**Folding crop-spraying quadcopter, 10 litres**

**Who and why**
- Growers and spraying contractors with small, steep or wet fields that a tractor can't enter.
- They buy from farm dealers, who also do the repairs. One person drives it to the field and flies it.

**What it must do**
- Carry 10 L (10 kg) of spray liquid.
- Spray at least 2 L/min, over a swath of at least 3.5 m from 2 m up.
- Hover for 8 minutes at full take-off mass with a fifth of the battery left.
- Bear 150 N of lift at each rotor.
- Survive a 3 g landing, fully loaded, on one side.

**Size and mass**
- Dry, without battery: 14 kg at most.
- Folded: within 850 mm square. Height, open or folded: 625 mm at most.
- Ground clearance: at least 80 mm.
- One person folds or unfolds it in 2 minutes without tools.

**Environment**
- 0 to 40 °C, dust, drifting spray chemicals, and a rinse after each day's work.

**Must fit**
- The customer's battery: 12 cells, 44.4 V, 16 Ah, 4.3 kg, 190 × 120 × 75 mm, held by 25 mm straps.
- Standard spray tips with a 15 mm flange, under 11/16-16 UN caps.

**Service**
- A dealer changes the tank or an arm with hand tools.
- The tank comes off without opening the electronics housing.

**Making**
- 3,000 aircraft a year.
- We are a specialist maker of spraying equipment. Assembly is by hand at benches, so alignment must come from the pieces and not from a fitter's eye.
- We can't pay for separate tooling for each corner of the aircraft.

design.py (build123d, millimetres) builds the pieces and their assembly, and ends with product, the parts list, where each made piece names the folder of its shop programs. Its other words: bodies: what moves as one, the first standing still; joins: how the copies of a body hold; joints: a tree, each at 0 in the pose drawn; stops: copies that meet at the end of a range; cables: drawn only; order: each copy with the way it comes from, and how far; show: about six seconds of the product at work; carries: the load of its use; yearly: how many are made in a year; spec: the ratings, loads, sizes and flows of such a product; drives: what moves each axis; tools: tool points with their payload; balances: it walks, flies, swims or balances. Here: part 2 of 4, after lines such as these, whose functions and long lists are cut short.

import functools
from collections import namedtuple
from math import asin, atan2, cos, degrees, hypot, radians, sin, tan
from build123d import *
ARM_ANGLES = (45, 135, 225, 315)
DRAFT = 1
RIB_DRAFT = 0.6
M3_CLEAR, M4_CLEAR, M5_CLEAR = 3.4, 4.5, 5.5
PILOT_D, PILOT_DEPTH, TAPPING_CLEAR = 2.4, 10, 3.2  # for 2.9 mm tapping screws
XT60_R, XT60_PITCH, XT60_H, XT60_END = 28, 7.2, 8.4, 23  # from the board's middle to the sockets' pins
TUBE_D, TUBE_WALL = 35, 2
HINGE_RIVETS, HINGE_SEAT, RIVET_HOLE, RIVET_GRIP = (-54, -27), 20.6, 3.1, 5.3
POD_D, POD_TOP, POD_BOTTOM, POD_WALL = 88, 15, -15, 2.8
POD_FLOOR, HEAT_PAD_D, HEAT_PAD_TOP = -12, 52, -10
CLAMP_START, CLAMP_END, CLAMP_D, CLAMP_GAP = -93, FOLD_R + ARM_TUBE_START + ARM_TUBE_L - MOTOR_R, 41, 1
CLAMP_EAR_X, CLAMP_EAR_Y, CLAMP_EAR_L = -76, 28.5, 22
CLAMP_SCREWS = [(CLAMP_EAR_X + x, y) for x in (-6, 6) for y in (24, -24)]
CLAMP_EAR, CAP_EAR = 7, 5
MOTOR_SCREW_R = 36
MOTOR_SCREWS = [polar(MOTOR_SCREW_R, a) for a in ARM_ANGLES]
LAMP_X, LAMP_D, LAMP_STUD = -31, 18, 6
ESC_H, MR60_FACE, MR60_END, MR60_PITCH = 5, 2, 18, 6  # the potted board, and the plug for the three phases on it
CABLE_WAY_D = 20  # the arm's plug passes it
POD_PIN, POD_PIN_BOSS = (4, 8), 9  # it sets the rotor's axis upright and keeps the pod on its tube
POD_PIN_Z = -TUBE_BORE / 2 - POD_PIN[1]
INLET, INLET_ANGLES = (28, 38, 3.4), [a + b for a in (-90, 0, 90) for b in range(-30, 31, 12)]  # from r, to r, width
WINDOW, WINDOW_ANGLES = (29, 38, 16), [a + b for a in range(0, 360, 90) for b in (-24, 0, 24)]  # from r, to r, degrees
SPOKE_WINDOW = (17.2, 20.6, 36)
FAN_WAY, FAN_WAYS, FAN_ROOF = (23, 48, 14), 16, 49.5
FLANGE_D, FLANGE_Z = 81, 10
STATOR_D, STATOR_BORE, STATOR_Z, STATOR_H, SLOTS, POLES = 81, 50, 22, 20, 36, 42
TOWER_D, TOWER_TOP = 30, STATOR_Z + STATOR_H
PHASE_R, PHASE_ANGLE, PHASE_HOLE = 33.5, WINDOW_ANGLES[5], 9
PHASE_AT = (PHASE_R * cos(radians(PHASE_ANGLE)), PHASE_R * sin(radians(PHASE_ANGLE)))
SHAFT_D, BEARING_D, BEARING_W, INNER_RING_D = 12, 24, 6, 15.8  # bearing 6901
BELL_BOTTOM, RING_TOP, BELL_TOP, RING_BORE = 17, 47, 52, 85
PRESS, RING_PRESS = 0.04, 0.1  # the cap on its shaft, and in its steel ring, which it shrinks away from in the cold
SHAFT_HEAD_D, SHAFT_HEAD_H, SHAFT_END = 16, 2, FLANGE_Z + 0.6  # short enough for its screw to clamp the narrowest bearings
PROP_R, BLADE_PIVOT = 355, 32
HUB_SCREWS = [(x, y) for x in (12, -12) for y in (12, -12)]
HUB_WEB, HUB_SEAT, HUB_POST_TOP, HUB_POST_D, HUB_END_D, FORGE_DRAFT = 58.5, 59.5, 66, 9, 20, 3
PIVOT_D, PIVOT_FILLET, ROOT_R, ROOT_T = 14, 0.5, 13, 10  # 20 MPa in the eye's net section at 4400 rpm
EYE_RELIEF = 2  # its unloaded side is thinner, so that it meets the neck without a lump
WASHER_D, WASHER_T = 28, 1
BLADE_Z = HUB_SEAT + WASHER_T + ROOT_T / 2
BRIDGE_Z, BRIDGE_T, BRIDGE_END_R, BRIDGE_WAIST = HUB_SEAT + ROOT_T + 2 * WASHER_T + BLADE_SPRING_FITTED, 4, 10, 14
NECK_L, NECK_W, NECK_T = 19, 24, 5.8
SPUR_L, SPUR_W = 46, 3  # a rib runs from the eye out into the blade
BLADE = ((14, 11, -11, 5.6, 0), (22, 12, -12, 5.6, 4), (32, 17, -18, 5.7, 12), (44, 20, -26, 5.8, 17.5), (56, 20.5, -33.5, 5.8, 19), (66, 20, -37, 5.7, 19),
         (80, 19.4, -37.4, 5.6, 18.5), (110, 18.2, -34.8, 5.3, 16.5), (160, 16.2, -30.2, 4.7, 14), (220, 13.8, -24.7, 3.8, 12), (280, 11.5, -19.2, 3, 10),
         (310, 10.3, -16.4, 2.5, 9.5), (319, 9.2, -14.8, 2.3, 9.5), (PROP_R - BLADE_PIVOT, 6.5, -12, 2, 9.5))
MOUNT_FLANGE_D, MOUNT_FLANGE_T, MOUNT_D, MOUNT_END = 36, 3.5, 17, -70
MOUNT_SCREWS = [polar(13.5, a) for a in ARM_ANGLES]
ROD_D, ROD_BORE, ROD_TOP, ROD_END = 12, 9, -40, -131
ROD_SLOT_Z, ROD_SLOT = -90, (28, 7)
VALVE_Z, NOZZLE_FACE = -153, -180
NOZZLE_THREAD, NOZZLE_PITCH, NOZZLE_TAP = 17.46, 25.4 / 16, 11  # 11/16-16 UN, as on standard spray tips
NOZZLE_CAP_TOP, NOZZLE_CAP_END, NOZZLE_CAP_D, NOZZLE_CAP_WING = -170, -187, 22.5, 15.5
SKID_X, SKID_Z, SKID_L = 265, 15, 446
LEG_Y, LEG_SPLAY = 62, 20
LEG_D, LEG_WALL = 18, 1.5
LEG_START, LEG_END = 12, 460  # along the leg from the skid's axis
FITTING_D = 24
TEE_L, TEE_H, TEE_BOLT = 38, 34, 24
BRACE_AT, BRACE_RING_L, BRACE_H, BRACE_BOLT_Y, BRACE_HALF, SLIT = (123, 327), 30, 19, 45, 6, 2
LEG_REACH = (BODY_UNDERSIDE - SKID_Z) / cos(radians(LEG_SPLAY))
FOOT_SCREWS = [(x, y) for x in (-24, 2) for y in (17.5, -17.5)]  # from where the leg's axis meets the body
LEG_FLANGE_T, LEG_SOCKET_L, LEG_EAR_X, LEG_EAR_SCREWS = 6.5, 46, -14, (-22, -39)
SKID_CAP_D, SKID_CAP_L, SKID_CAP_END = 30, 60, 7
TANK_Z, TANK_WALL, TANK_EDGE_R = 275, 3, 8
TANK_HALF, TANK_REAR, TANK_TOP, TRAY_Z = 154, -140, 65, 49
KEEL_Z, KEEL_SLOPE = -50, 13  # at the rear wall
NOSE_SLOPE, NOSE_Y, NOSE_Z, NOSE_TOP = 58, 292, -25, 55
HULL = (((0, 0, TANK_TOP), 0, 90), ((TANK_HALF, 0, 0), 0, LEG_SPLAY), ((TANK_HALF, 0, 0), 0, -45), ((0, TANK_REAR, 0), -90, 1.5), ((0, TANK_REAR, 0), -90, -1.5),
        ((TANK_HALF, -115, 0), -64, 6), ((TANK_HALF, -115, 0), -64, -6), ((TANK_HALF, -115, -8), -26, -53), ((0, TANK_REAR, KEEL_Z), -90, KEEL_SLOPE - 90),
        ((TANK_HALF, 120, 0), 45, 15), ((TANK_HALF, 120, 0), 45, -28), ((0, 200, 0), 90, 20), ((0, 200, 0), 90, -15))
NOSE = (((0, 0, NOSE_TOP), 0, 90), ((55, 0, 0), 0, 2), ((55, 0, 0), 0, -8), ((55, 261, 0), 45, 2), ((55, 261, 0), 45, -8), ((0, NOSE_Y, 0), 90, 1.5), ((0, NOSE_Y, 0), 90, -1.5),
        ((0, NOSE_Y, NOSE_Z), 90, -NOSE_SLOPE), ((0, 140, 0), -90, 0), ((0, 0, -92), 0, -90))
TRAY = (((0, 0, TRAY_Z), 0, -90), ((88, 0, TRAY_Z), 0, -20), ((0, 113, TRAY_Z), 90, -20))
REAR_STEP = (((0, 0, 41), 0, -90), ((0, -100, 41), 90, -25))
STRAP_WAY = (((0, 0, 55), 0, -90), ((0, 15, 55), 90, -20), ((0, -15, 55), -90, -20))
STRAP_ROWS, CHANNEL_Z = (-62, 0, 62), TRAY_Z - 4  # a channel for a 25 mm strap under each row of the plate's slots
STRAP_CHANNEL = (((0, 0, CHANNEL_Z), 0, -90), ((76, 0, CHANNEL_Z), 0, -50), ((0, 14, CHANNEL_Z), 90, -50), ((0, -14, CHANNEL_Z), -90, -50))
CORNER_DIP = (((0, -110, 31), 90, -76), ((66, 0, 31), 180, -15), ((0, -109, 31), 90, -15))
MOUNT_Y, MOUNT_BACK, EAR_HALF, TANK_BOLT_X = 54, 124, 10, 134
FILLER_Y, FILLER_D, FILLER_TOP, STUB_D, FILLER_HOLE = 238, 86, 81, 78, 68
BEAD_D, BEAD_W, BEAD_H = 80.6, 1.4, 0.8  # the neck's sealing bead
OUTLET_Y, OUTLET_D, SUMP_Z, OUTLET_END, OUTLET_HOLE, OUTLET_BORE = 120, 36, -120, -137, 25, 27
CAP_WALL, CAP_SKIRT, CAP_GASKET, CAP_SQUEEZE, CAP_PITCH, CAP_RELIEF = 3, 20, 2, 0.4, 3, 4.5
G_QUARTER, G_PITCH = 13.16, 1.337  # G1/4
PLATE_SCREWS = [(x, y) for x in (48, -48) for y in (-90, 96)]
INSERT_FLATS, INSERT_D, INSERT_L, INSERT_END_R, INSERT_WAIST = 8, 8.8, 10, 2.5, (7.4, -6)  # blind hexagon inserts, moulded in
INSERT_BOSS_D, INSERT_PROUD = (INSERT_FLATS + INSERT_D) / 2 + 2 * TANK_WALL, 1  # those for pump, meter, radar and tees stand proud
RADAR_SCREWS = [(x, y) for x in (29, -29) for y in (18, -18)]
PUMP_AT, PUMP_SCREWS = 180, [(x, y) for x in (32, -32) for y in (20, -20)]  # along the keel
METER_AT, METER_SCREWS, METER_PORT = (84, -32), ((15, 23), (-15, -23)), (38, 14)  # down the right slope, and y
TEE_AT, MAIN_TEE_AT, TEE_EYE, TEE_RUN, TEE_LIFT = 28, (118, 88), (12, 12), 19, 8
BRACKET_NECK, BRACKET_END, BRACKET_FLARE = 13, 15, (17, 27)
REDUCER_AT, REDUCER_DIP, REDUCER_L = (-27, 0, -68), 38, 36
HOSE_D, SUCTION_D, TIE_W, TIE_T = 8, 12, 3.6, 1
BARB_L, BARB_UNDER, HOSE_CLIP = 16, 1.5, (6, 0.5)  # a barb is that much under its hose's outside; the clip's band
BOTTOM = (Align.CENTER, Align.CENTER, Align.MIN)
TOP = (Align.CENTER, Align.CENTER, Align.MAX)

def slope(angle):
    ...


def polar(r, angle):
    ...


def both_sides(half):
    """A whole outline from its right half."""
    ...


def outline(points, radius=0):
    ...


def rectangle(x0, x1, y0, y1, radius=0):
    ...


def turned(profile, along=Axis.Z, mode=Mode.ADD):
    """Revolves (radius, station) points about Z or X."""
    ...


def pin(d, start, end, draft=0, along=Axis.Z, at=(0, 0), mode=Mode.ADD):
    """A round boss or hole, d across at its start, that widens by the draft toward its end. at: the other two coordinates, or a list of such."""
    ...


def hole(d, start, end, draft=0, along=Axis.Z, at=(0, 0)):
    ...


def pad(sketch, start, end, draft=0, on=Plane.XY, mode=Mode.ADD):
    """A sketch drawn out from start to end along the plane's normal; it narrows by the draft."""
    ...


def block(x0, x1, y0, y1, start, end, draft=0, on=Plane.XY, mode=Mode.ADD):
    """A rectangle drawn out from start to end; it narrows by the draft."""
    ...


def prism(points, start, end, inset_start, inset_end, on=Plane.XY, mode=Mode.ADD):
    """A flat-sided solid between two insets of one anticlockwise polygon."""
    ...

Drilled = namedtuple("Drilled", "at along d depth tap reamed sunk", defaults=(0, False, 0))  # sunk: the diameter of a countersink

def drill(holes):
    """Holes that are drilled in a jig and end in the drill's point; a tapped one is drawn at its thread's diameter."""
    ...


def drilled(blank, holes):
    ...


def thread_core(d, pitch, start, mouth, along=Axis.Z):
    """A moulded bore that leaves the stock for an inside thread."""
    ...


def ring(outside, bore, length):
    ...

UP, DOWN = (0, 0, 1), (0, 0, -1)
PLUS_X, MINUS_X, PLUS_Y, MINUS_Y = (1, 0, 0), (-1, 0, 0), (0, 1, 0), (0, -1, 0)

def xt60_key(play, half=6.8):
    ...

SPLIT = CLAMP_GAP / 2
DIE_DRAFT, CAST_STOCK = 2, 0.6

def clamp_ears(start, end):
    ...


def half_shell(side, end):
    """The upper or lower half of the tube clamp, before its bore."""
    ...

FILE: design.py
def pod_base_casting():
    r = POD_D / 2
    lean = POD_TOP * slope(1.5)
    with BuildPart() as trough:
        pin(TUBE_D, CLAMP_START - 1, -30, along=Axis.X)
        block(CLAMP_START - 1, -30, -CLAMP_D / 2 - 0.5, CLAMP_D / 2 + 0.5, -SPLIT, 30, -DIE_DRAFT)
        turned([(0, -20), (-CLAMP_END + 0.1, -20), (r, -SPLIT), (r - lean, POD_TOP), (0, POD_TOP)], mode=Mode.SUBTRACT)
    with BuildPart() as neck:
        prism([(-66, 20), (-66, -20), (-64, -23.6), (-47, -25.5), (-24, -36), (-24, 36), (-47, 25.5), (-64, 23.6)], -SPLIT, POD_FLOOR, 0, 0.5)
        prism([(-64, 23.6), (-64, -23.6), (-47, -25.5), (-24, -36), (-24, 36), (-47, 25.5)], -SPLIT, POD_TOP - 1, 0, 0.5)
        pad(outline([(-70, -SPLIT), (-60, -SPLIT), (-44, 8), (-30, POD_TOP), (-70, POD_TOP)]), -40, 40, on=Plane.XZ, mode=Mode.SUBTRACT)
        add(half_shell(-1, -30))
        hole(2 * r - 7.5, 0, -22, DIE_DRAFT)
        for y in (22.9, -22.9):
            hole(4.4, POD_FLOOR - 2, -3.5, -3, at=(-41.5, y))
    with BuildPart() as base:
        turned([(0, POD_BOTTOM), (r - 3, POD_BOTTOM), (r - lean, POD_FLOOR - 0.5), (r, -SPLIT), (r - lean, POD_TOP), (0, POD_TOP)])
        add(neck.part)
        block(r - 2, r, -5.5, 5.5, -SPLIT - 1.5, -SPLIT + 1.5)  # a flat for the gate
        clamp_ears(-SPLIT, -SPLIT - CLAMP_EAR)
        pin(POD_PIN_BOSS, POD_PIN_Z, -TUBE_D / 2, DIE_DRAFT, at=(CLAMP_EAR_X, 0))
        add(trough.part, mode=Mode.SUBTRACT)
        inner = r - lean - POD_WALL
        turned([(0, HEAT_PAD_TOP), (HEAT_PAD_D / 2, HEAT_PAD_TOP), (HEAT_PAD_D / 2 + 0.6, POD_FLOOR), (inner - 2, POD_FLOOR), (inner - 0.9, POD_FLOOR + 1.2), (inner, POD_TOP),
                (0, POD_TOP)], mode=Mode.SUBTRACT)
        pin(12, POD_BOTTOM + LAMP_STUD, POD_FLOOR, 10, at=(LAMP_X, 0))
        boss = both_sides([(1.4, MOTOR_SCREW_R - 3.3), (3.3, MOTOR_SCREW_R - 1.4), (3.3, inner + 0.4)])
        for a in ARM_ANGLES:
            prism(boss, FLANGE_Z, POD_FLOOR, 0, (POD_FLOOR - FLANGE_Z) * slope(DIE_DRAFT), Plane.XY.rotated((0, 0, a)))
        inlet = pad(rectangle(*INLET[:2], -INLET[2] / 2, INLET[2] / 2, 1.2), POD_BOTTOM, POD_FLOOR, -3, mode=Mode.PRIVATE)
        add([Rot(0, 0, a) * inlet for a in INLET_ANGLES], mode=Mode.SUBTRACT)
    return base.part


POD_BASE_HOLES = [*[Drilled((x, y, -SPLIT), DOWN, 2.5, CLAMP_EAR + 3, tap=3) for x, y in CLAMP_SCREWS],
                  *[Drilled((x, y, FLANGE_Z), DOWN, M3_CLEAR, FLANGE_Z - POD_BOTTOM + 2) for x, y in MOTOR_SCREWS],
                  *[Drilled((x, y, POD_BOTTOM), UP, 2.5, 8, tap=3) for x, y in MOUNT_SCREWS],
                  Drilled((LAMP_X, 0, POD_BOTTOM), UP, 5, 11, tap=6),
                  Drilled((CLAMP_END, 0, 0), PLUS_X, CABLE_WAY_D, 7),
                  Drilled((CLAMP_EAR_X, 0, POD_PIN_Z), UP, POD_PIN[0] - 0.02, POD_PIN[1] + 1, reamed=True)]


def make_pod_base():
    return drilled(pod_base_casting(), POD_BASE_HOLES)


CAP_WINDOWS = (-82, -64)


def make_clamp_cap():
    with BuildPart() as cap:
        add(half_shell(1, -30))
        hole(POD_D + 2, 0, 30, DIE_DRAFT)
        clamp_ears(SPLIT, SPLIT + CAP_EAR)
        hole(TUBE_D, CLAMP_START - 1, 0, along=Axis.X)
        for x in CAP_WINDOWS:
            pad(rectangle(x - 4, x + 4, -8, 8, 3.5), 12, CLAMP_D / 2 + 1, -3, mode=Mode.SUBTRACT)
        hole(M3_CLEAR, SPLIT + CAP_EAR, 0, DIE_DRAFT, at=CLAMP_SCREWS)
    return cap.part


def make_lamp():
    with BuildPart() as lamp:
        Cylinder(LAMP_D / 2, 24, align=TOP)
        fillet(lamp.faces().sort_by(Axis.Z)[0].edges(), 5)
        hole(2, -6, -24, at=[polar(LAMP_D / 2 + 0.4, a) for a in range(15, 360, 30)])  # its lens is fluted
        pin(6, 0, LAMP_STUD)
    return lamp.part


def make_speed_controller():
    with BuildPart() as controller:
        Cylinder(HEAT_PAD_D / 2 - 1, ESC_H, align=BOTTOM)
        for y in (16, -16):
            pin(10, -13, 13, along=Axis.X, at=(y, 8.5))  # bus capacitors
        block(-20, -14, -7, 7, ESC_H, ESC_H + 10)  # supply and signal terminals
        block(MR60_FACE - 9, MR60_FACE, -10, 10, ESC_H, ESC_H + XT60_H)
        pad(Pos(0, ESC_H) * xt60_key(0, 9), MR60_FACE, MR60_FACE + 7, on=Plane.YZ)
    return controller.part


def make_phase_plug():
    with BuildPart() as plug:
        block(MR60_FACE, MR60_END, -10, 10, 0.1, XT60_H - 0.1)
        pad(xt60_key(-0.02, 9), MR60_FACE, MR60_FACE + 7.4, on=Plane.YZ, mode=Mode.SUBTRACT)
    return plug.part


def air_ways(size, angles, start, end, draft, corner):
    """Cuts windows between two radii, each so many degrees wide at its start; they open by the draft."""
    inner, outer, wide = size
    shape = outline([polar(inner, -wide / 2), polar(outer, -wide / 2), polar(outer, wide / 2), polar(inner, wide / 2)], corner)
    window = pad(shape, start, end, -draft, mode=Mode.PRIVATE)
    add([Rot(0, 0, a) * window for a in angles], mode=Mode.SUBTRACT)


def stator_carrier_casting(stock=CAST_STOCK):
    seat, tower, top, low = STATOR_BORE / 2, TOWER_D / 2, TOWER_TOP + stock, FLANGE_Z - stock
    with BuildPart() as carrier:
        turned([(10, low), (FLANGE_D / 2 + stock + 0.2, low), (FLANGE_D / 2 + stock, POD_TOP), (seat + 2.6, POD_TOP), (seat + 1.8, POD_TOP + 1), (seat + 1.6, STATOR_Z + stock),
                (seat + stock + 0.4, STATOR_Z + stock), (seat + stock - 0.2, top), (seat - 2.2, top), (seat - 3.2, POD_TOP), (seat - 4, POD_TOP - 1), (tower + 1.4, POD_TOP - 1),
                (tower + 0.6, POD_TOP), (tower - 0.4, top), (10, top), (9.4, (top + low) / 2)])
        for a in range(30, 360, 60):
            block(tower - 1, seat - 1.8, -0.9, 0.9, TOWER_TOP - 3, POD_TOP - 2, -1.5, Plane.XY.rotated((0, 0, a)))
        air_ways(WINDOW, [a for a in WINDOW_ANGLES if a != PHASE_ANGLE], low, POD_TOP, 3, 1.5)
        air_ways(SPOKE_WINDOW, range(0, 360, 60), low, POD_TOP, 3, 1.2)
    return carrier.part


BEARING_SEAT, CARRIER_BORE = BEARING_D - 0.015, BEARING_D - 3  # N7 for bearings with C3 play, still tight at 85 C
SEAT_DEPTHS = (BEARING_W, BEARING_W + 0.3)  # the lower bearing takes the thrust on its shoulder; the upper one is pressed onto the spacer, clear of its own
CARRIER_OUTSIDE = [(STATOR_BORE / 2 - 0.5, TOWER_TOP), (STATOR_BORE / 2, TOWER_TOP - 0.5), (STATOR_BORE / 2, STATOR_Z)]
CARRIER_HOLES = [*[Drilled((x, y, FLANGE_Z), UP, 2.5, 8, tap=3) for x, y in MOTOR_SCREWS], Drilled((*PHASE_AT, FLANGE_Z), UP, PHASE_HOLE, 6)]


def make_stator_carrier():
    seat, bore = BEARING_SEAT / 2, CARRIER_BORE / 2
    lower, upper = FLANGE_Z + SEAT_DEPTHS[0], TOWER_TOP - SEAT_DEPTHS[1]
    casting = stator_carrier_casting()
    with BuildPart() as carrier:
        add(casting)
        turned([(seat + 0.4, FLANGE_Z), (FLANGE_D / 2 - 0.5, FLANGE_Z), (FLANGE_D / 2, FLANGE_Z + 0.5), (FLANGE_D / 2, STATOR_Z), *CARRIER_OUTSIDE[::-1], (seat + 0.4, TOWER_TOP),
                (seat, TOWER_TOP - 0.4), (seat, upper), (bore, upper), (bore, lower), (seat, lower), (seat, FLANGE_Z + 0.4)],
               mode=Mode.INTERSECT)
        drill(CARRIER_HOLES)
    return carrier.part


def make_phase_bush():
    r, wall = PHASE_HOLE / 2, POD_TOP - FLANGE_Z
    with BuildPart() as bush:
        turned([(r - 1, -1), (r + 1.2, -1), (r + 1.2, 0), (r, 0), (r, wall), (r + 0.4, wall), (r - 0.3, wall + 1), (r - 1, wall + 1)])
    return bush.part


YOKE_R, SHOE_R, TOOTH_W = 29, 39.3, 2.6


def make_stator_core():
    with BuildPart() as core:
        with BuildSketch():
            Circle(STATOR_D / 2)
            Circle(SHOE_R, mode=Mode.SUBTRACT)
            with PolarLocations(STATOR_D / 2, SLOTS, 180 / SLOTS):
                Rectangle(4, 1.6, mode=Mode.SUBTRACT)
            with PolarLocations((YOKE_R + SHOE_R) / 2, SLOTS):
                Rectangle(SHOE_R - YOKE_R + 1, TOOTH_W)
            Circle(YOKE_R)
            Circle(STATOR_BORE / 2 + 0.02, mode=Mode.SUBTRACT)
        extrude(amount=STATOR_H)
    return core.part


END_TURN, COIL_GAP = 3, 1.2


def make_stator_winding():
    with BuildPart() as winding:
        inner, outer = YOKE_R + 0.6, SHOE_R - 0.4
        turned([(inner, 1 - END_TURN), (inner + 1, -END_TURN), (outer - 1, -END_TURN), (outer, 1 - END_TURN), (outer, STATOR_H + END_TURN - 1), (outer - 1, STATOR_H + END_TURN),
                (inner + 1, STATOR_H + END_TURN), (inner, STATOR_H + END_TURN - 1)])
        with PolarLocations((inner + outer) / 2, SLOTS):
            Box(outer - inner + 2, TOOTH_W, STATOR_H, align=BOTTOM, mode=Mode.SUBTRACT)
        with PolarLocations(outer, SLOTS, 180 / SLOTS):
            Box(2 * (outer - inner - 1.5), COIL_GAP, 3 * STATOR_H, mode=Mode.SUBTRACT)
    return winding.part


def make_magnet_ring():
    outside, bore = RING_BORE - 0.1, STATOR_D + 0.8
    with BuildPart() as magnets:
        add(ring(outside, bore, SPIGOT_END - STATOR_Z))
        with PolarLocations(outside / 2, POLES, 180 / POLES):
            Box(6, 1.2, STATOR_H, align=BOTTOM, mode=Mode.SUBTRACT)
    return magnets.part


def make_rotor_ring():
    with BuildPart() as rotor:
        turned([(RING_BORE / 2, BELL_BOTTOM), (POD_D / 2, BELL_BOTTOM), (POD_D / 2, RING_TOP - 0.3), (POD_D / 2 - 0.3, RING_TOP), (RING_BORE / 2 + 0.4, RING_TOP), (RING_BORE / 2, RING_TOP - 0.4)])
    return rotor.part


SPIGOT_D, SPIGOT_END = RING_BORE + RING_PRESS, TOWER_TOP + 1
BELL_EDGE = [(POD_D / 2 - 3, BELL_TOP), (POD_D / 2, BELL_TOP - 2)]


def bell_cap_forging(stock=1):
    r = POD_D / 2 + stock
    with BuildPart() as cap:
        with BuildSketch(Plane.XZ) as section:
            add(outline([(0, TOWER_TOP - stock), (INNER_RING_D / 2 - 0.2, TOWER_TOP - stock), (INNER_RING_D / 2 + 0.8, 46), (39.6, 46), (40.3, SPIGOT_END - stock),
                         (r - 0.6, SPIGOT_END - stock), (r, BELL_TOP + stock), (0, BELL_TOP + stock)]))
            fillet([v for v in section.vertices() if 0 < v.X < 40 and v.Y > TOWER_TOP], 2)
            fillet([v for v in section.vertices() if v.X > 1 and v.Y < SPIGOT_END - 0.5], 0.9)
        revolve(axis=Axis.Z)
        air_ways(FAN_WAY, [(k + 0.5) * 360 / FAN_WAYS for k in range(FAN_WAYS)], FAN_ROOF, TOWER_TOP - stock, 5, 2)
    return cap.part


BELL_CAP_HOLES = [Drilled((x, y, BELL_TOP), DOWN, 2.5, 9, tap=3) for x, y in HUB_SCREWS]


def make_bell_cap():
    forging = bell_cap_forging()
    with BuildPart() as cap:
        add(forging)
        turned([(SHAFT_D / 2, TOWER_TOP), (20, TOWER_TOP), (20, SPIGOT_END), (SPIGOT_D / 2 - 0.5, SPIGOT_END), (SPIGOT_D / 2, SPIGOT_END + 0.5), (SPIGOT_D / 2, RING_TOP),
                (POD_D / 2, RING_TOP), *BELL_EDGE[::-1], (SHAFT_D / 2 + 0.5, BELL_TOP), (SHAFT_D / 2, BELL_TOP - 0.5)], mode=Mode.INTERSECT)
        drill(BELL_CAP_HOLES)
    return cap.part


SPACER_D, SPACER_BORE, SPACER_L = 15, SHAFT_D + 0.1, TOWER_TOP - FLANGE_Z - 2 * BEARING_W


def make_bearing_spacer():  # it keeps the shaft screw's force off the balls
    return ring(SPACER_D, SPACER_BORE, SPACER_L)


SHAFT_TOP, SHAFT_TAP, SHAFT_DRILL = BELL_TOP + SHAFT_HEAD_H, 11, 15


def make_motor_shaft():
    r, head = SHAFT_D / 2, SHAFT_HEAD_D / 2
    with BuildPart() as shaft:
        turned([(0, SHAFT_END + SHAFT_DRILL), (2.1, SHAFT_END + SHAFT_DRILL - 1.26), (2.1, SHAFT_END + SHAFT_TAP), (2.5, SHAFT_END + SHAFT_TAP), (2.5, SHAFT_END), (r - 0.5, SHAFT_END),
                (r, SHAFT_END + 0.5), (r, TOWER_TOP), (r + PRESS / 2, TOWER_TOP + 0.5), (r + PRESS / 2, BELL_TOP), (head - 0.03, BELL_TOP), (head - 0.03, SHAFT_TOP - 0.4),
                (head - 0.43, SHAFT_TOP), (0, SHAFT_TOP)])
    return shaft.part


# ================================================================ propellers
PIVOT_TOP = BRIDGE_Z  # the screws draw the bridge hard onto the posts
STOP_POST = (HUB_SCREWS[0][0] - BLADE_PIVOT, HUB_SCREWS[0][1])  # a folded blade's neck meets a screw post
STOP_POST_R = HUB_POST_D / 2 + (HUB_POST_TOP + 1 - BLADE_Z + NECK_T / 2) * slope(FORGE_DRAFT)
BLADE_FOLD = round(degrees(atan2(STOP_POST[1], STOP_POST[0]) - asin((NECK_W / 2 + STOP_POST_R) / hypot(*STOP_POST))), 1)


def hub_forging(stock=1):
    low = BELL_TOP - stock
    with BuildPart() as hub:
        prism(both_sides([(14, -14), (19, -8), (BLADE_PIVOT, -8), (BLADE_PIVOT, 8), (19, 8), (14, 14)]), low, HUB_WEB, 0, (HUB_WEB - low) * slope(FORGE_DRAFT))
        pin(HUB_POST_D, HUB_POST_TOP + stock, low, FORGE_DRAFT, at=HUB_SCREWS)
        for x in (BLADE_PIVOT, -BLADE_PIVOT):
            pin(HUB_END_D, HUB_SEAT + stock, low, FORGE_DRAFT, at=(x, 0))
            pin(PIVOT_D + 2 * stock, PIVOT_TOP + stock, HUB_SEAT, FORGE_DRAFT, at=(x, 0))
    return hub.part


def make_propeller_hub():
    forging = hub_forging()
    with BuildPart() as hub:
        add(forging)
        split(bisect_by=Plane.XY.offset(BELL_TOP))
        hole(HUB_POST_D + 2, HUB_POST_TOP, BRIDGE_Z, at=HUB_SCREWS)
        hole(M3_CLEAR, BELL_TOP, HUB_POST_TOP, at=HUB_SCREWS)
        for x in (BLADE_PIVOT, -BLADE_PIVOT):
            hole(HUB_END_D + 2, HUB_SEAT, BRIDGE_Z + 2, at=(x, 0))
            pin(PIVOT_D, HUB_SEAT, PIVOT_TOP, at=(x, 0))
        chamfer(hub.edges().group_by(Axis.Z)[-1], 0.3)
        fillet([e for e in hub.edges().filter_by(GeomType.CIRCLE) if abs(e.radius - PIVOT_D / 2) + abs(e.arc_center.Z - HUB_SEAT) < 1e-4], PIVOT_FILLET)
        for x in (BLADE_PIVOT, -BLADE_PIVOT):
            hole(5, BELL_TOP, PIVOT_TOP, at=(x, 0))
        hole(SHAFT_HEAD_D, BELL_TOP, HUB_WEB)
    return hub.part


BRIDGE_END = BLADE_PIVOT + BRIDGE_END_R
BRIDGE_QUARTER = ((5, 9.5, 6), (12, BRIDGE_WAIST / 2, 6), (19, BRIDGE_WAIST / 2, 6), (26, BRIDGE_END_R, 6), (BRIDGE_END, BRIDGE_END_R, 9.5))  # x, y, corner radius
BRIDGE_OUTLINE = [(s * x, t * y, r) for s, t, way in ((1, -1, 1), (1, 1, -1), (-1, 1, 1), (-1, -1, -1)) for x, y, r in BRIDGE_QUARTER[::way]]
BRIDGE_HOLES = ((BLADE_PIVOT, 5.3), (0, 6), (-BLADE_PIVOT, 5.3))


def make_propeller_bridge():
    with BuildPart() as bridge:
        with BuildSketch() as plan:
            Polygon(*[(x, y) for x, y, _ in BRIDGE_OUTLINE], align=None)
            for x, y, r in BRIDGE_OUTLINE:
                fillet(plan.vertices().sort_by_distance((x, y, 0))[0], r)
        extrude(amount=BRIDGE_T)
        for x, d in BRIDGE_HOLES:
            hole(d, 0, BRIDGE_T, at=(x, 0))
    return bridge.part


def make_friction_washer():
    bore = PIVOT_D / 2 + 0.1
    with BuildPart() as washer:
        turned([(bore, 0), (WASHER_D / 2, 0), (WASHER_D / 2, WASHER_T), (bore + PIVOT_FILLET, WASHER_T), (bore, WASHER_T - PIVOT_FILLET)])
    return washer.part


TRAILING_LAND, CAMBER = 0.9, 0.035  # a blunt trailing edge


def camber_line(row, share):
    """y and z on a section's camber line, at that share of the chord behind the leading edge."""
    _, lead, trail, _, pitch = row
    y = lead - share * (lead - trail)
    return y, y * slope(pitch) + 4 * CAMBER * min(pitch / 6, 1) * (lead - trail) * share * (1 - share)


def aerofoil(row):
    station, thick, shares = row[0], row[3], (0.02, 0.09, 0.22, 0.4, 0.6, 0.8, 1)
    points = []
    for side, t in [*[(1, t) for t in shares[::-1]], (0, 0), *[(-1, t) for t in shares]]:
        y, z = camber_line(row, t)
        half = (1.3 * (thick - TRAILING_LAND / 2) * (1 - t) + TRAILING_LAND / 2) * t ** 0.5
        points.append(Vector(station, y, z + side * half))
    return Wire([Edge.make_spline(points, parameters=list(range(len(points)))), Edge.make_line(points[-1], points[0])])


def spur_section(station, half):
    return Wire.make_polygon([(station, y, z) for y, z in both_sides([(SPUR_W / 2 - 0.3, -half), (SPUR_W / 2, 0), (SPUR_W / 2 - 0.3, max(half, NECK_T / 2))])])


def make_blade_ccw():
    with BuildPart() as blade:
        with BuildSketch():
            Circle(ROOT_R)
            with Locations((-EYE_RELIEF, 0)):
                Circle(ROOT_R, mode=Mode.INTERSECT)
        extrude(amount=ROOT_T / 2, both=True, taper=RIB_DRAFT)
        with BuildSketch():
            Rectangle(NECK_L, NECK_W, align=(Align.MIN, Align.CENTER))
        extrude(amount=NECK_T / 2, both=True, taper=RIB_DRAFT)
        add(Solid.make_loft([aerofoil(row) for row in BLADE]))
        add(Solid.make_loft([spur_section(ROOT_R - EYE_RELIEF - 1, ROOT_T / 2 - 0.3), spur_section(SPUR_L, 0.5)]))
        hole(PIVOT_D + 0.2, -ROOT_T, ROOT_T)
    return blade.part


def make_blade_cw():
    other_hand = make_blade_ccw()
    with BuildPart() as blade:
        mirror(other_hand, Plane.XZ)
    return blade.part


# ================================================================ nozzles
def make_rod_mount():
    flange, r = POD_BOTTOM - MOUNT_FLANGE_T, MOUNT_D / 2
    with BuildPart() as mount:
        turned([(5.6, POD_BOTTOM), (MOUNT_FLANGE_D / 2, POD_BOTTOM), (MOUNT_FLANGE_D / 2 - 0.06, flange), (r + 1.6, flange), (r + 0.5, flange - 1.5), (r - 0.1, MOUNT_END),
                (ROD_D / 2 + 0.8, MOUNT_END), (ROD_D / 2 + 0.33, MOUNT_END + 0.6), (ROD_D / 2 + 0.03, ROD_TOP), (5.2, ROD_TOP)])
        hole(M3_CLEAR, flange, POD_BOTTOM, DRAFT, at=MOUNT_SCREWS)
    return mount.part


ROD_TAP = 10  # M10 x 1


def make_drop_rod():
    with BuildPart() as rod:
        pin(ROD_D, ROD_TOP, ROD_END)
        hole(ROD_BORE, ROD_TOP, ROD_END)
        hole(ROD_TAP, ROD_END, ROD_END + ROD_TAP)
        with BuildSketch(Plane.YZ), Locations((0, ROD_SLOT_Z)):
            SlotOverall(*ROD_SLOT, rotation=90)
        extrude(amount=-ROD_D, mode=Mode.SUBTRACT)  # the hose enters here
    return rod.part


def barb(d, root, tip, along=Axis.Z, at=(0, 0)):
    """A hose barb with two ridges, d across."""
    step = (tip - root) / 4
    pin(0.88 * d, root, tip - 2 * step, along=along, at=at)
    for start in (tip - 2 * step, tip - step):
        pin(d, start, start + step, -degrees(atan2(0.06 * d, abs(step))), along, at)


NOZZLE_STUD, NOZZLE_BARB, FERRULE = 8, (4.8, 12), (7.6, 6, 9)  # the hose is crimped on before the nozzle is screwed into its rod


def make_nozzle_body():
    with BuildPart() as nozzle:
        top = ROD_END + NOZZLE_STUD
        tip = top + NOZZLE_BARB[1]
        turned([(0, top), (ROD_TAP / 2, top), (ROD_TAP / 2, ROD_END), (7.5, ROD_END), (9.5, ROD_END - 3), (9.5, ROD_END - 9), (8, ROD_END - 10), (8, NOZZLE_CAP_TOP + 1),
                (NOZZLE_THREAD / 2, NOZZLE_CAP_TOP + 1), (NOZZLE_THREAD / 2, NOZZLE_FACE), (0, NOZZLE_FACE)])
        for d, start, end in ((15, 0, -11), (30, -11, -21), (13, -21, -29)):  # check valve, its cap and the bleed knob
            pin(d, start, end, along=Axis.X, at=(0, VALVE_Z))
        for a in range(15, 360, 45):
            y, z = polar(14.5, a)
            pin(3.5, -11, -21, along=Axis.X, at=(y, VALVE_Z + z))
        barb(NOZZLE_BARB[0], top, tip)
        add(Pos(0, 0, top) * ring(*FERRULE))
        turned([(0, tip), (1.4, tip), (1.4, ROD_END), (2, ROD_END), (2, NOZZLE_FACE + 17), (5.6, NOZZLE_FACE + 17), (5.6, NOZZLE_FACE), (0, NOZZLE_FACE)], mode=Mode.SUBTRACT)
    return nozzle.part


TIP_FLANGE_D, TIP_TOP, TIP_SEAT = 15, NOZZLE_FACE - 2.6, NOZZLE_FACE - 4.6


def make_nozzle_strainer():
    with BuildPart() as strainer:
        turned([(4, -1), (TIP_FLANGE_D / 2, -1), (TIP_FLANGE_D / 2, 0), (4.8, 0), (4.8, 14), (0, 14), (0, 13), (4, 13)])
        with Locations((0, 0, 7)), PolarLocations(4.5, 6):
            Box(3, 1.6, 10, mode=Mode.SUBTRACT)
    return strainer.part


def make_spray_tip():
    with BuildPart() as tip:
        turned([(2.5, 0), (TIP_FLANGE_D / 2, 0), (TIP_FLANGE_D / 2, -2), (5.7, -2), (5.7, -7), (3.5, -9.5), (0.6, -9.5), (0.6, -7), (2.5, -5)])
        block(-0.5, 0.5, -7, 7, -7.5, -10, -20, mode=Mode.SUBTRACT)
    return tip.part


def nozzle_cap_moulding():
    r = NOZZLE_CAP_D / 2
    with BuildPart() as cap:
        turned([(0, NOZZLE_CAP_TOP), (r, NOZZLE_CAP_TOP), (r - 0.3, NOZZLE_FACE - 1), (r - 1.8, NOZZLE_CAP_END), (0, NOZZLE_CAP_END)])
        pad(rectangle(-1.6, 1.6, -NOZZLE_CAP_WING, NOZZLE_CAP_WING, 1.2), NOZZLE_CAP_TOP, NOZZLE_CAP_END + 4, DRAFT)
        pin(2.4, NOZZLE_CAP_TOP, NOZZLE_FACE - 1, -DRAFT, at=[polar(r - 0.4, a + b) for a in (0, 180) for b in (-54, -18, 18, 54)])  # grip ribs
        thread_core(NOZZLE_THREAD, NOZZLE_PITCH, TIP_SEAT, NOZZLE_CAP_TOP)
        hole(11.8, TIP_SEAT, NOZZLE_CAP_END)
    return cap.part


def make_nozzle_cap():
    moulding = nozzle_cap_moulding()
    with BuildPart() as cap:
        add(moulding)
        hole(NOZZLE_THREAD, NOZZLE_CAP_TOP, NOZZLE_CAP_TOP - NOZZLE_TAP)
    return cap.part


def push_in(hose, start, end, along, at=(0, 0)):
    """One port of a push-in fitting with its release collar."""
    way = 1 if end > start else -1
    pin(hose + 2.5, start, end, along=along, at=at)
    pin(hose + 6, end - way * 13, end - way * 3, along=along, at=at)
    pin(hose + 5, end - way * 1.5, end, along=along, at=at)


def hose_way(hose, start, end, along, at=(0, 0)):
    way = 1 if end > start else -1
    hole(hose - 2.5 - 0.5 * (along == Axis.X), start, end, along=along, at=at)
    hole(hose, end - way * 10, end, along=along, at=at)


def make_hose_reducer():
    with BuildPart() as reducer:
        for feature in (push_in, hose_way):
            feature(8, 0, -REDUCER_L / 2, Axis.X)
            feature(6, 0, REDUCER_L / 2, Axis.X)
    return reducer.part

def make_hose_tie(tube):  # the hose lies toward +x
    hose_at = (tube + HOSE_D) / 2
    lean = 90 - degrees(asin((tube - HOSE_D) / (tube + HOSE_D)))
    with BuildPart() as tie:
        with BuildSketch():
            with Locations((hose_at + HOSE_D / 2 + 1.8, 0)):
                Rectangle(3.2, 4.5)
            for more, mode in ((TIE_T, Mode.ADD), (0, Mode.SUBTRACT)):
                (ax, ay), (bx, by) = polar(tube / 2 + more, lean), polar(HOSE_D / 2 + more, lean)
                with BuildLine():
                    ThreePointArc((ax, ay), (-tube / 2 - more, 0), (ax, -ay))
                    ThreePointArc((hose_at + bx, by), (hose_at + HOSE_D / 2 + more, 0), (hose_at + bx, -by))
                    for side in (1, -1):
                        Line((ax, side * ay), (hose_at + bx, side * by))
                make_face(mode=mode)
        extrude(amount=TIE_W / 2, both=True)
    return tie.part


# ================================================================ landing gear; z along the leg, x outward, y along the skid
LEG_BORE = LEG_D - 2 * LEG_WALL
BRACE_RIVET_GRIP = 5  # a rivet in the leg's neutral plane stops each ring
LEG_HOLES = [Drilled((LEG_D / 2, 0, TEE_BOLT), MINUS_X, 3.2, LEG_D + 2), *[Drilled((0, LEG_D / 2, z), MINUS_Y, RIVET_HOLE, 4) for z in BRACE_AT]]
BRACE_HOLES = [Drilled((0, side * (LEG_Y + FITTING_D / 2), 0), (0, -side, 0), RIVET_HOLE, 5) for side in (1, -1)]
SKID_HOLES = [Drilled((LEG_D / 2, y, 0), MINUS_X, 3.2, LEG_D + 2) for y in (LEG_Y, -LEG_Y)]


def make_leg():
    with BuildPart() as leg:
        pin(LEG_D, LEG_START, LEG_END)
        hole(LEG_BORE, LEG_START, LEG_END)
        drill(LEG_HOLES)
    return leg.part


def make_skid():
    with BuildPart() as skid:
        pin(LEG_D, -SKID_L / 2, SKID_L / 2, along=Axis.Y)
        hole(LEG_BORE, -SKID_L / 2, SKID_L / 2, along=Axis.Y)
        drill(SKID_HOLES)
    return skid.part


SKID_CAP_CROWN = -8


def make_skid_cap():
    r, mouth = SKID_CAP_D / 2, SKID_CAP_END - SKID_CAP_L
    with BuildPart() as cap:
        with BuildSketch(Plane.XZ) as section:
            add(outline([(0, 0), (LEG_D / 2 - 0.5, 0), (LEG_D / 2 - 0.4, mouth + 1), (LEG_D / 2 + 0.5, mouth), (11.3, mouth), (11.8, mouth + 14), (r - 1.2, mouth + 30), (r - 0.5, mouth + 30),
                         (r, SKID_CAP_CROWN), (r - 0.3, -2), (r - 1, -2), (r - 1.8, SKID_CAP_END - 1.5), (0, SKID_CAP_END)]))
            fillet(section.vertices().sort_by_distance((r, SKID_CAP_END, 0))[0], 6)
        revolve(axis=Axis.Z)
    return cap.part


TEE_SEAT, TEE_WAY = FITTING_D / 2 + 0.25, LEG_BORE + 0.6


def tube_socket(start, end, along=Axis.Z, at=(0, 0), mode=Mode.ADD, play=0.25):
    """The room for a leg or skid, with its draft and a lead-in at the end."""
    pin(LEG_D + play, start, end, RIB_DRAFT, along, at, mode)
    pin(LEG_D + 1.6, end, end - (1 if end > start else -1), -45, along, at, mode)


def make_skid_tee():
    with BuildPart() as tee:
        pin(FITTING_D, -TEE_L / 2, TEE_L / 2, along=Axis.Y)
        pin(FITTING_D - 0.4, 0, TEE_H)
        for z in (0, TEE_BOLT):
            for way in (1, -1):
                pin(7.5, way * TEE_SEAT, way * 9, 10, Axis.X, (0, z))
                hole(3.2, way * 8, way * TEE_SEAT, DRAFT, Axis.X, (0, z))
        for way in (1, -1):
            tube_socket(0, way * TEE_L / 2, Axis.Y, mode=Mode.SUBTRACT)
        tube_socket(LEG_START, TEE_H, mode=Mode.SUBTRACT)
        hole(TEE_WAY, LEG_START, 0, -DRAFT)
    return tee.part


BRACE_EAR_END = BRACE_BOLT_Y - 8
CHEEK_Y, CHEEK = BRACE_BOLT_Y + BRACKET_NECK / 2 + 0.1, (3, 14, 11)  # thickness, half length, reach: it keeps a tank bracket from swinging


def brace_bore(side, way, mode=Mode.ADD):
    """The upper or lower half of one clamp's bore and slit."""
    tube_socket(0, way * BRACE_RING_L / 2, at=(0, side * LEG_Y), mode=mode, play=0.04)
    block(-SLIT / 2, SLIT / 2, *sorted((side * (BRACE_EAR_END - 2.5), side * LEG_Y)), 0, way * BRACE_RING_L / 2, -RIB_DRAFT, mode=mode)


def leg_brace_moulding():
    with BuildPart() as brace:
        for way in (1, -1):
            block(-LEG_Y, LEG_Y, -BRACE_H / 2, BRACE_H / 2, 0, way * BRACE_HALF, DRAFT, Plane.YZ)
        for y in (-22, 0, 22):
            block(y - 9.5, y + 9.5, 3 - BRACE_H / 2, BRACE_H / 2 - 3, -BRACE_HALF, BRACE_HALF - 3, DRAFT, Plane.YZ, Mode.SUBTRACT)
        for side in (1, -1):
            pin(FITTING_D, -BRACE_RING_L / 2, BRACE_RING_L / 2, at=(0, side * LEG_Y))
            chamfer([e for e in brace.edges(Select.LAST) if e.is_closed], 0.5)
            block(*sorted((side * CHEEK_Y, side * (CHEEK_Y + CHEEK[0]))), -CHEEK[1], CHEEK[1], 1 - BRACE_HALF, -CHEEK[2], DRAFT, Plane.YZ)
            block(*sorted((side * (BRACE_EAR_END - 2.5), side * BRACE_EAR_END)), -BRACE_H, BRACE_H, -BRACE_HALF - 1, 0, DRAFT, Plane.YZ, Mode.SUBTRACT)
            for way in (1, -1):
                brace_bore(side, way, Mode.SUBTRACT)
                hole(4.3, 0, way * BRACE_HALF, DRAFT, Axis.X, (side * BRACE_BOLT_Y, 0))
    return brace.part


def make_leg_brace():
    return drilled(leg_brace_moulding(), BRACE_HOLES)


SOCKET_FACE = Plane.XY.rotated((0, LEG_SPLAY, 0))  # the body's underside, as the leg's socket sees it
LEG_EAR, LEG_FLANGE_HALF = 6, 24
LEG_FLANGE = ((-30, LEG_FLANGE_HALF), (9, LEG_FLANGE_HALF), (13.8, 9))


def ear_face(z):
    return LEG_EAR + (z + LEG_SOCKET_L) * slope(DRAFT)


def leg_socket_casting():
    with BuildPart() as flange:
        pad(outline([*[(x, -y) for x, y in LEG_FLANGE], *LEG_FLANGE[::-1]], 5), 12, -14, 1.5)
        split(bisect_by=SOCKET_FACE.offset(-LEG_FLANGE_T))
    with BuildPart() as socket:
        add(flange.part)
        pin(FITTING_D - 0.6, -LEG_SOCKET_L, 6, DRAFT)
        prism([(x, -y) for y, x in both_sides([(LEG_EAR - 1.2, LEG_EAR_X - 4.5), (LEG_EAR, LEG_EAR_X - 3.3), (LEG_EAR, 0)])], -LEG_SOCKET_L, 9, 0, LEG_EAR - ear_face(9))
        split(bisect_by=SOCKET_FACE, keep=Keep.BOTTOM)
        hole(LEG_D - 0.6, -LEG_SOCKET_L, 8, -1.5)
        hole(LEG_D + 1.2, -LEG_SOCKET_L, 1.2 - LEG_SOCKET_L, -45)
        block(-30, 0, -2, 2, -LEG_SOCKET_L, -1.5, DRAFT, mode=Mode.SUBTRACT)
    return socket.part


LEG_SOCKET_HOLES = [Drilled((0, 0, -LEG_SOCKET_L), UP, LEG_D, LEG_SOCKET_L + LEG_END - LEG_REACH),
                    *[Drilled(SOCKET_FACE.from_local_coords(at), -SOCKET_FACE.z_dir, M5_CLEAR, LEG_FLANGE_T + 2) for at in FOOT_SCREWS],
                    *[h for z in LEG_EAR_SCREWS for h in (Drilled((LEG_EAR_X, -LEG_EAR - 1, z), PLUS_Y, 3.2, LEG_EAR + 0.5),
                                                          Drilled((LEG_EAR_X, 0, z), PLUS_Y, 2.5, LEG_EAR + 4, tap=3))]]


def make_leg_socket():
    return drilled(leg_socket_casting(), LEG_SOCKET_HOLES)


HOLDER_AT, HOLDER_H, HOLDER_EAR, PLUG_Y, BATTERY_PLUG = 388, 16, 5, 30.3, (16, 34)
BATTERY_POLES = (-8.5, 8.5)
SHELL_SCREWS, SHELL_EAR = ((13, 0), (-13, 0)), 2.5


def socket_holder_moulding():
    x, y = BATTERY_PLUG[0] / 2, BATTERY_PLUG[1] / 2
    with BuildPart() as holder:
        pin(FITTING_D + 0.6, 0, HOLDER_H, -DRAFT)
        pad(rectangle(-x - 2.8, x + 2.8, 8, PLUG_Y + y + 2.8, 3), 0, HOLDER_H, DRAFT)
        pad(rectangle(-HOLDER_EAR - 0.11, HOLDER_EAR + 0.11, -22, 0, 2), 0, HOLDER_H, DRAFT)
        for at, _ in SHELL_SCREWS:
            pin(7.4, 0, HOLDER_H, -DRAFT, at=(at, PLUG_Y))
            hole(PILOT_D - 0.1, HOLDER_H, 0, RIB_DRAFT, at=(at, PLUG_Y))
        hole(LEG_D - 0.8, HOLDER_H, 0, RIB_DRAFT)
        block(-x - 0.15, x + 0.15, PLUG_Y - y - 0.15, PLUG_Y + y + 0.15, HOLDER_H, 0, -RIB_DRAFT, mode=Mode.SUBTRACT)
        block(-1, 1, -30, 0, 0, HOLDER_H, -DRAFT, mode=Mode.SUBTRACT)
    return holder.part


HOLDER_BOLT = (-16.5, HOLDER_H / 2)
HOLDER_HOLES = [Drilled((HOLDER_EAR + 0.5, *HOLDER_BOLT), MINUS_X, 3.2, 2 * HOLDER_EAR + 2), Drilled((0, 0, 0), UP, LEG_D, HOLDER_H + 1)]


def make_socket_holder():
    return drilled(socket_holder_moulding(), HOLDER_HOLES)


def make_battery_socket():
    x, y = BATTERY_PLUG[0] / 2, BATTERY_PLUG[1] / 2
    with BuildPart() as socket:
        block(-x, x, -y, y, -8, HOLDER_H)
        block(-x - 1.5, x + 1.5, -y - 1.5, y + 1.5, HOLDER_H, HOLDER_H + 7, 12)
        pad(rectangle(SHELL_SCREWS[1][0] - 4, SHELL_SCREWS[0][0] + 4, -4, 4, 3), HOLDER_H, HOLDER_H + SHELL_EAR)
        hole(TAPPING_CLEAR, HOLDER_H, HOLDER_H + SHELL_EAR, at=SHELL_SCREWS)
        for at in BATTERY_POLES:
            hole(12, -8, 6, at=(0, at))
    return socket.part


# ================================================================ tank
def faceted(facets, grow):
    """A convex solid bounded by the facets, each moved outward by grow."""
    core = Solid.make_box(700, 700, 400, Plane((-350, -350, -200)))
    for point, bearing, rise in facets:
        normal = Vector(*polar(cos(radians(rise)), bearing), sin(radians(rise)))
        core = core.split(Plane(Vector(point) + normal * grow, z_dir=normal), Keep.BOTTOM)
    return core


def bulge(facets, wall):
    return faceted(facets, -TANK_EDGE_R).offset_3d([], TANK_EDGE_R - wall, kind=Kind.ARC)


def dent(facets, wall):
    sharp = faceted(facets, wall)
    return sharp.fillet(TANK_EDGE_R / 2 + wall, sharp.edges())


def left(facets):
    return [((-x, y, z), 180 - bearing, rise) for (x, y, z), bearing, rise in facets]


def mirrored(facets):
    return [*facets, *left(facet for facet in facets if facet[0][0])]


def mount_recess(up):
    """The recess above or below one of the four ears that the tank hangs by."""
    return (((0, 0, up * EAR_HALF), 0, -90 * up), ((MOUNT_BACK, 0, 0), 180, -3 * up), ((MOUNT_BACK, 21, 0), 105, -3 * up), ((MOUNT_BACK, -21, 0), -105, -3 * up),
            ((TANK_HALF + 20, 0, 0), 0, 0), ((0, 0, up * 90), 0, 90 * up))


def strap_channel(wall):
    sharp = faceted([*mirrored(STRAP_CHANNEL), ((0, 0, TRAY_Z + 1 - wall), 0, 90)], wall)
    return sharp.fillet(TANK_EDGE_R / 2 + wall, [e for e in sharp.edges() if e.center().Z < TRAY_Z])


@functools.cache
def tank_form(wall):
    """The tank as a solid, or the room inside it."""
    pockets = [dent(facets, wall) for facets in (REAR_STEP, mirrored(TRAY), STRAP_WAY, CORNER_DIP, left(CORNER_DIP))]
    pockets += [[Rot(0, 0, turn) * Pos(0, y, 0) * dent(mount_recess(up), wall) for turn in (0, 180) for y in (MOUNT_Y, -MOUNT_Y)] for up in (1, -1)]
    with BuildPart(mode=Mode.PRIVATE) as form:
        add(bulge(mirrored(HULL), wall))
        add(bulge(mirrored(NOSE), wall))
        fillet(form.edges(Select.NEW), 1 + wall)
        for pocket in pockets:
            add(pocket, mode=Mode.SUBTRACT)
            if not wall:
                fillet(form.edges(Select.NEW), TANK_WALL)
        add([Pos(0, y) * strap_channel(wall) for y in STRAP_ROWS], mode=Mode.SUBTRACT)
        for d, end, root, draft, y in ((STUB_D, FILLER_TOP - wall, 30, DRAFT, FILLER_Y), (OUTLET_D, SUMP_Z + wall, -90, 2 * DRAFT, OUTLET_Y)):
            pin(d - 2 * wall, end, root, draft, at=(0, y))
            fillet(form.edges(Select.NEW), 0.5 + wall)
    return form.part


def on_keel(x, run):
    """A plane on the keel, that far from the rear wall; its z points out of the tank."""
    y, drop = polar(run, KEEL_SLOPE)
    return Plane((x, TANK_REAR + y, KEEL_Z - drop), x_dir=PLUS_X, z_dir=(0, -slope(KEEL_SLOPE), -1))


def on_slope(side, run, y):
    """A plane on a lower flank; its x points down the slope."""
    s = run * cos(radians(45))
    return Plane((side * (TANK_HALF - s), y, -s), x_dir=(-side, 0, -1), z_dir=(side, 0, -1))


TRAY_FLOOR = Plane.XY.offset(TRAY_Z)
RADAR_WALL = Plane((0, TANK_REAR + 0.35, 0), x_dir=PLUS_X, z_dir=MINUS_Y)
PUMP_BED, METER_BED = on_keel(0, PUMP_AT), on_slope(1, *METER_AT)
TEE_BEDS = [on_slope(1, TEE_AT, 0), on_slope(-1, TEE_AT, 0), Plane(on_slope(-1, *MAIN_TEE_AT).location * Rot(0, 0, 90))]
EAR_SEATS = [Plane((s * TANK_BOLT_X, s * y, -EAR_HALF), x_dir=PLUS_X, z_dir=DOWN).location for s in (1, -1) for y in (BRACE_BOLT_Y, -BRACE_BOLT_Y)]


def spots(bed, points, proud=INSERT_PROUD):
    return [bed.location * Pos(*at, proud) for at in points]


PLATE_SEATS, RADAR_SEATS, PUMP_SEATS, METER_SEATS = spots(TRAY_FLOOR, PLATE_SCREWS, 0), spots(RADAR_WALL, RADAR_SCREWS), spots(PUMP_BED, PUMP_SCREWS), spots(METER_BED, METER_SCREWS)
TEE_SEATS = [bed.location * Pos(*TEE_EYE, INSERT_PROUD) for bed in TEE_BEDS]
TANK_SEATS = [*EAR_SEATS, *RADAR_SEATS, *PUMP_SEATS, *METER_SEATS, *TEE_SEATS]
TANK_HOLES = [Drilled((0, FILLER_Y, FILLER_TOP), DOWN, FILLER_HOLE, 5), Drilled((0, OUTLET_Y, SUMP_Z), UP, OUTLET_HOLE, 5)]


def insert_body():
    """The outside of an insert: its flats hold it against turning, its waist against pulling out."""
    r, (waist, z) = INSERT_D / 2, INSERT_WAIST
    with BuildPart(mode=Mode.PRIVATE) as insert:
        turned([(0, 0), (r, 0), (r, z + 2), (waist / 2, z), (r, z - 0.7), (r, -INSERT_L), (0, -INSERT_L)])
        fillet(insert.faces().sort_by(Axis.Z)[0].edges(), INSERT_END_R)
        pad(hexagon(INSERT_FLATS), 0, -INSERT_L, mode=Mode.INTERSECT)
    return insert.part


def make_tank():
    """The wall runs unbroken round the inserts; only filler and outlet open it."""
    seats, insert = [*TANK_SEATS, *PLATE_SEATS], insert_body()
    r, foot, waist, tip = INSERT_BOSS_D / 2, 0.5 - TANK_WALL, INSERT_WAIST[1], -INSERT_L - TANK_WALL
    with BuildPart() as boss:
        turned([(0, foot), (r + 1, foot), (r, waist + 1), (r, tip), (0, tip)])
        fillet(boss.edges().sort_by(Axis.Z)[0], INSERT_END_R + TANK_WALL)
    with BuildPart() as room:
        add(tank_form(TANK_WALL))
        add([seat * boss.part for seat in seats], mode=Mode.SUBTRACT)
    with BuildPart() as tank:
        add(tank_form(0))
        add([room.part, *[seat * insert for seat in seats]], mode=Mode.SUBTRACT)
        drill(TANK_HOLES)
    return tank.part


def make_tank_insert(d):
    with BuildPart() as insert:
        add(insert_body())
        hole(d, 0, 1 - INSERT_L)
    return insert.part


SPIGOT_L, NECK_FLANGE, STRAINER_D = 4, 3, 20


def make_filler_neck():  # welded on, so that its thread can be cut
    r, high = FILLER_D / 2, FILLER_TOP - NOSE_TOP
    bore = STUB_D / 2 + (high - 1) * slope(DRAFT)
    bead = [((BEAD_D + share * BEAD_W) / 2, high + rise) for share, rise in ((1, 0), (0.5, BEAD_H), (-0.5, BEAD_H), (-1, 0))]
    with BuildPart() as neck:
        turned([(bore, 1), (bore + 1, 0), (r + 2, 0), (r + 1.95, NECK_FLANGE), (r, NECK_FLANGE), (r, high - 1), (r - 1, high), *bead, (STUB_D / 2, high)])
    return neck.part


def make_outlet_neck():
    r, bore, spigot, high = OUTLET_D / 2, OUTLET_BORE / 2, OUTLET_HOLE / 2, SUMP_Z - OUTLET_END
    with BuildPart() as neck:
        turned([(STRAINER_D / 2 + 0.2, -SPIGOT_L), (spigot - 0.3, -SPIGOT_L), (spigot, 0), (r, 0), (r, high - 1), (r - 1, high), (bore, high), (bore - 0.2, NECK_FLANGE),
                (STRAINER_D / 2 + 0.3, NECK_FLANGE)])
    return neck.part


def screw_cap(neck, skirt, grips):
    """A cap's moulding for that neck, with its inner face at z = 0 and with grip ribs."""
    r = neck / 2 + CAP_WALL
    turned([(0, CAP_WALL), (r - 1.5, CAP_WALL), (r - 0.2, CAP_WALL - 1.5), (r + 0.2, -skirt), (0, -skirt)])
    for k in range(grips):
        block(r - 2, r + 3, -1.5, 1.5, -skirt, 0, 2, Plane.XY.rotated((0, 0, k * 360 / grips)))
    thread_core(neck, CAP_PITCH, 0, -skirt)
    hole(neck + 1, -skirt, 3 - skirt, -45)


def cap_thread(neck, skirt):
    """The thread and its relief, in which the gasket is captive behind the crests."""
    hole(neck, 0, -skirt)
    hole(neck + 0.4, 0, -CAP_RELIEF)


VENT_D, TETHER_EYE, GASKET_SEAT_BORE = 4, FILLER_D / 2 + 9, BEAD_D - BEAD_W


def filler_cap_moulding():
    with BuildPart() as cap:
        screw_cap(FILLER_D, CAP_SKIRT, 12)
        turned([(18, 0), (GASKET_SEAT_BORE / 2, 0), (GASKET_SEAT_BORE / 2, 0.5), (19, 0.5)], mode=Mode.SUBTRACT)  # room for the grooving bar's end
        pin(26, CAP_WALL, CAP_WALL + 4, -5)
        for a in (30, 150, 270):
            block(11, FILLER_D / 2, -1.2, 1.2, CAP_WALL, CAP_WALL + 3, 5, Plane.XY.rotated((0, 0, a)))
        hole(21, CAP_WALL, CAP_WALL + 4, 5)
        pad(rectangle(-6, 6, FILLER_D / 2 + 1, TETHER_EYE + 5, 2), -CAP_SKIRT, 3 - CAP_SKIRT, DRAFT)
        hole(3.5, -CAP_SKIRT, 3 - CAP_SKIRT, at=(0, TETHER_EYE))
        hole(VENT_D, 0, CAP_WALL)
        for x in (5, -5):
            hole(2, 0, CAP_WALL, at=(x, 0))  # air comes in past the vent valve
    return cap.part


def make_filler_cap():
    moulding = filler_cap_moulding()
    with BuildPart() as cap:
        add(moulding)
        cap_thread(FILLER_D, CAP_SKIRT)
    return cap.part


def make_vent_valve():
    with BuildPart() as valve:
        turned([(0, -2), (3, -1.8), (8, -0.6), (8, 0), (VENT_D / 2 + 0.1, 0), (VENT_D / 2 + 0.1, CAP_WALL), (2.5, CAP_WALL), (1, CAP_WALL + 3), (0, CAP_WALL + 3)])
    return valve.part


OUTLET_SKIRT, OUTLET_BOSS = 14, 9


def outlet_cap_moulding():
    with BuildPart() as cap:
        screw_cap(OUTLET_D, OUTLET_SKIRT, 8)
        pin(G_QUARTER + 7, OUTLET_BOSS, 0, DRAFT)
        thread_core(G_QUARTER, G_PITCH, OUTLET_BOSS, 0)
    return cap.part


def make_outlet_cap():
    moulding = outlet_cap_moulding()
    with BuildPart() as cap:
        add(moulding)
        cap_thread(OUTLET_D, OUTLET_SKIRT)
        hole(G_QUARTER, 0, OUTLET_BOSS)
    return cap.part


def make_outlet_strainer():  # its skirt stands on the cap
    r, foot = STRAINER_D / 2, OUTLET_END - SUMP_Z + NECK_FLANGE - CAP_GASKET + 2 * CAP_SQUEEZE
    with BuildPart() as strainer:
        turned([(r - 1.2, foot), (r, foot), (r, -2), (r + 2.5, -2), (r + 2.5, 0), (r, 0), (r, SPIGOT_L + NECK_FLANGE), (r - 0.5, 36), (0, 36), (0, 35), (r - 1.7, 35)])
        with Locations((0, 0, 20)), PolarLocations(r, 10):
            Box(5, 2.4, 25, mode=Mode.SUBTRACT)
    return strainer.part


FILLER_GASKET, OUTLET_GASKET, NOZZLE_GASKET = (FILLER_D, STUB_D - 2 * TANK_WALL), (OUTLET_D, OUTLET_BORE - 3), (TIP_FLANGE_D, 8)


def make_filler_gasket():
    return ring(*FILLER_GASKET, CAP_GASKET)


def make_outlet_gasket():
    return ring(*OUTLET_GASKET, CAP_GASKET)


def make_nozzle_gasket():
    return ring(*NOZZLE_GASKET, CAP_GASKET)


ELBOW_DROP, ELBOW_RUN = 17, 26


def make_outlet_elbow():
    with BuildPart() as elbow:
        pin(G_QUARTER, OUTLET_BOSS, 0)
        with BuildSketch():
            RegularPolygon(8.5, 6, major_radius=False)
        extrude(amount=-6)
        pin(16, -6, -ELBOW_DROP - 8)
        push_in(12, 0, ELBOW_RUN, Axis.X, (0, -ELBOW_DROP))
        hose_way(12, 0, ELBOW_RUN, Axis.X, (0, -ELBOW_DROP))
        hole(9, 9, -ELBOW_DROP - 2)
    return elbow.part


def make_hose_tee():
    ports = ((TEE_RUN, Axis.Y), (-TEE_RUN, Axis.Y), (TEE_RUN + 2, Axis.X))
    with BuildPart() as tee:
        pad(rectangle(0, TEE_EYE[0] + 5, 0, TEE_EYE[1] + 5, 4), 0, 4)
        for end, along in ports:
            push_in(8, 3 * (along == Axis.X), end, along, (0, TEE_LIFT))
        for end, along in ports:
            hose_way(8, 0, end, along, (0, TEE_LIFT))
        hole(4.3, 0, 4, at=TEE_EYE)
    return tee.part


def make_flow_meter():
    reach, lift = METER_PORT
    with BuildPart() as meter:
        Cylinder(21, 26, align=BOTTOM)
        fillet(meter.faces().sort_by(Axis.Z)[-1].edges(), 4)
        with BuildSketch():
            SlotCenterPoint((0, 0), METER_SCREWS[0], 12)
        extrude(amount=4)
        with Locations((0, 0, 26)), PolarLocations(8, 3):
            Box(16, 1.6, 1, align=BOTTOM)
        for along in (Axis.X, Axis.Y):
            pin(SUCTION_D, 16, reach - BARB_L, along=along, at=(0, lift))
            barb(SUCTION_D - BARB_UNDER, reach - BARB_L, reach, along, (0, lift))
            hole(7, 0, reach, along=along, at=(0, lift))
        hole(30, 7, 21)
        hole(4.3, 0, 4, at=METER_SCREWS)
    return meter.part


def make_hose_clip(hose):
    wide, thick = HOSE_CLIP
    with BuildPart() as clip:
        pin(hose + 2 * thick, 0, wide)
        block(-hose / 2 - 2.5, 0, -2, 2, 0, wide)
        hole(hose, 0, wide)
    return clip.part


PUMP_ENDS, PUMP_ROTOR = (-48, 75), (36, -40, 0)  # 123 x 76 x 52 overall
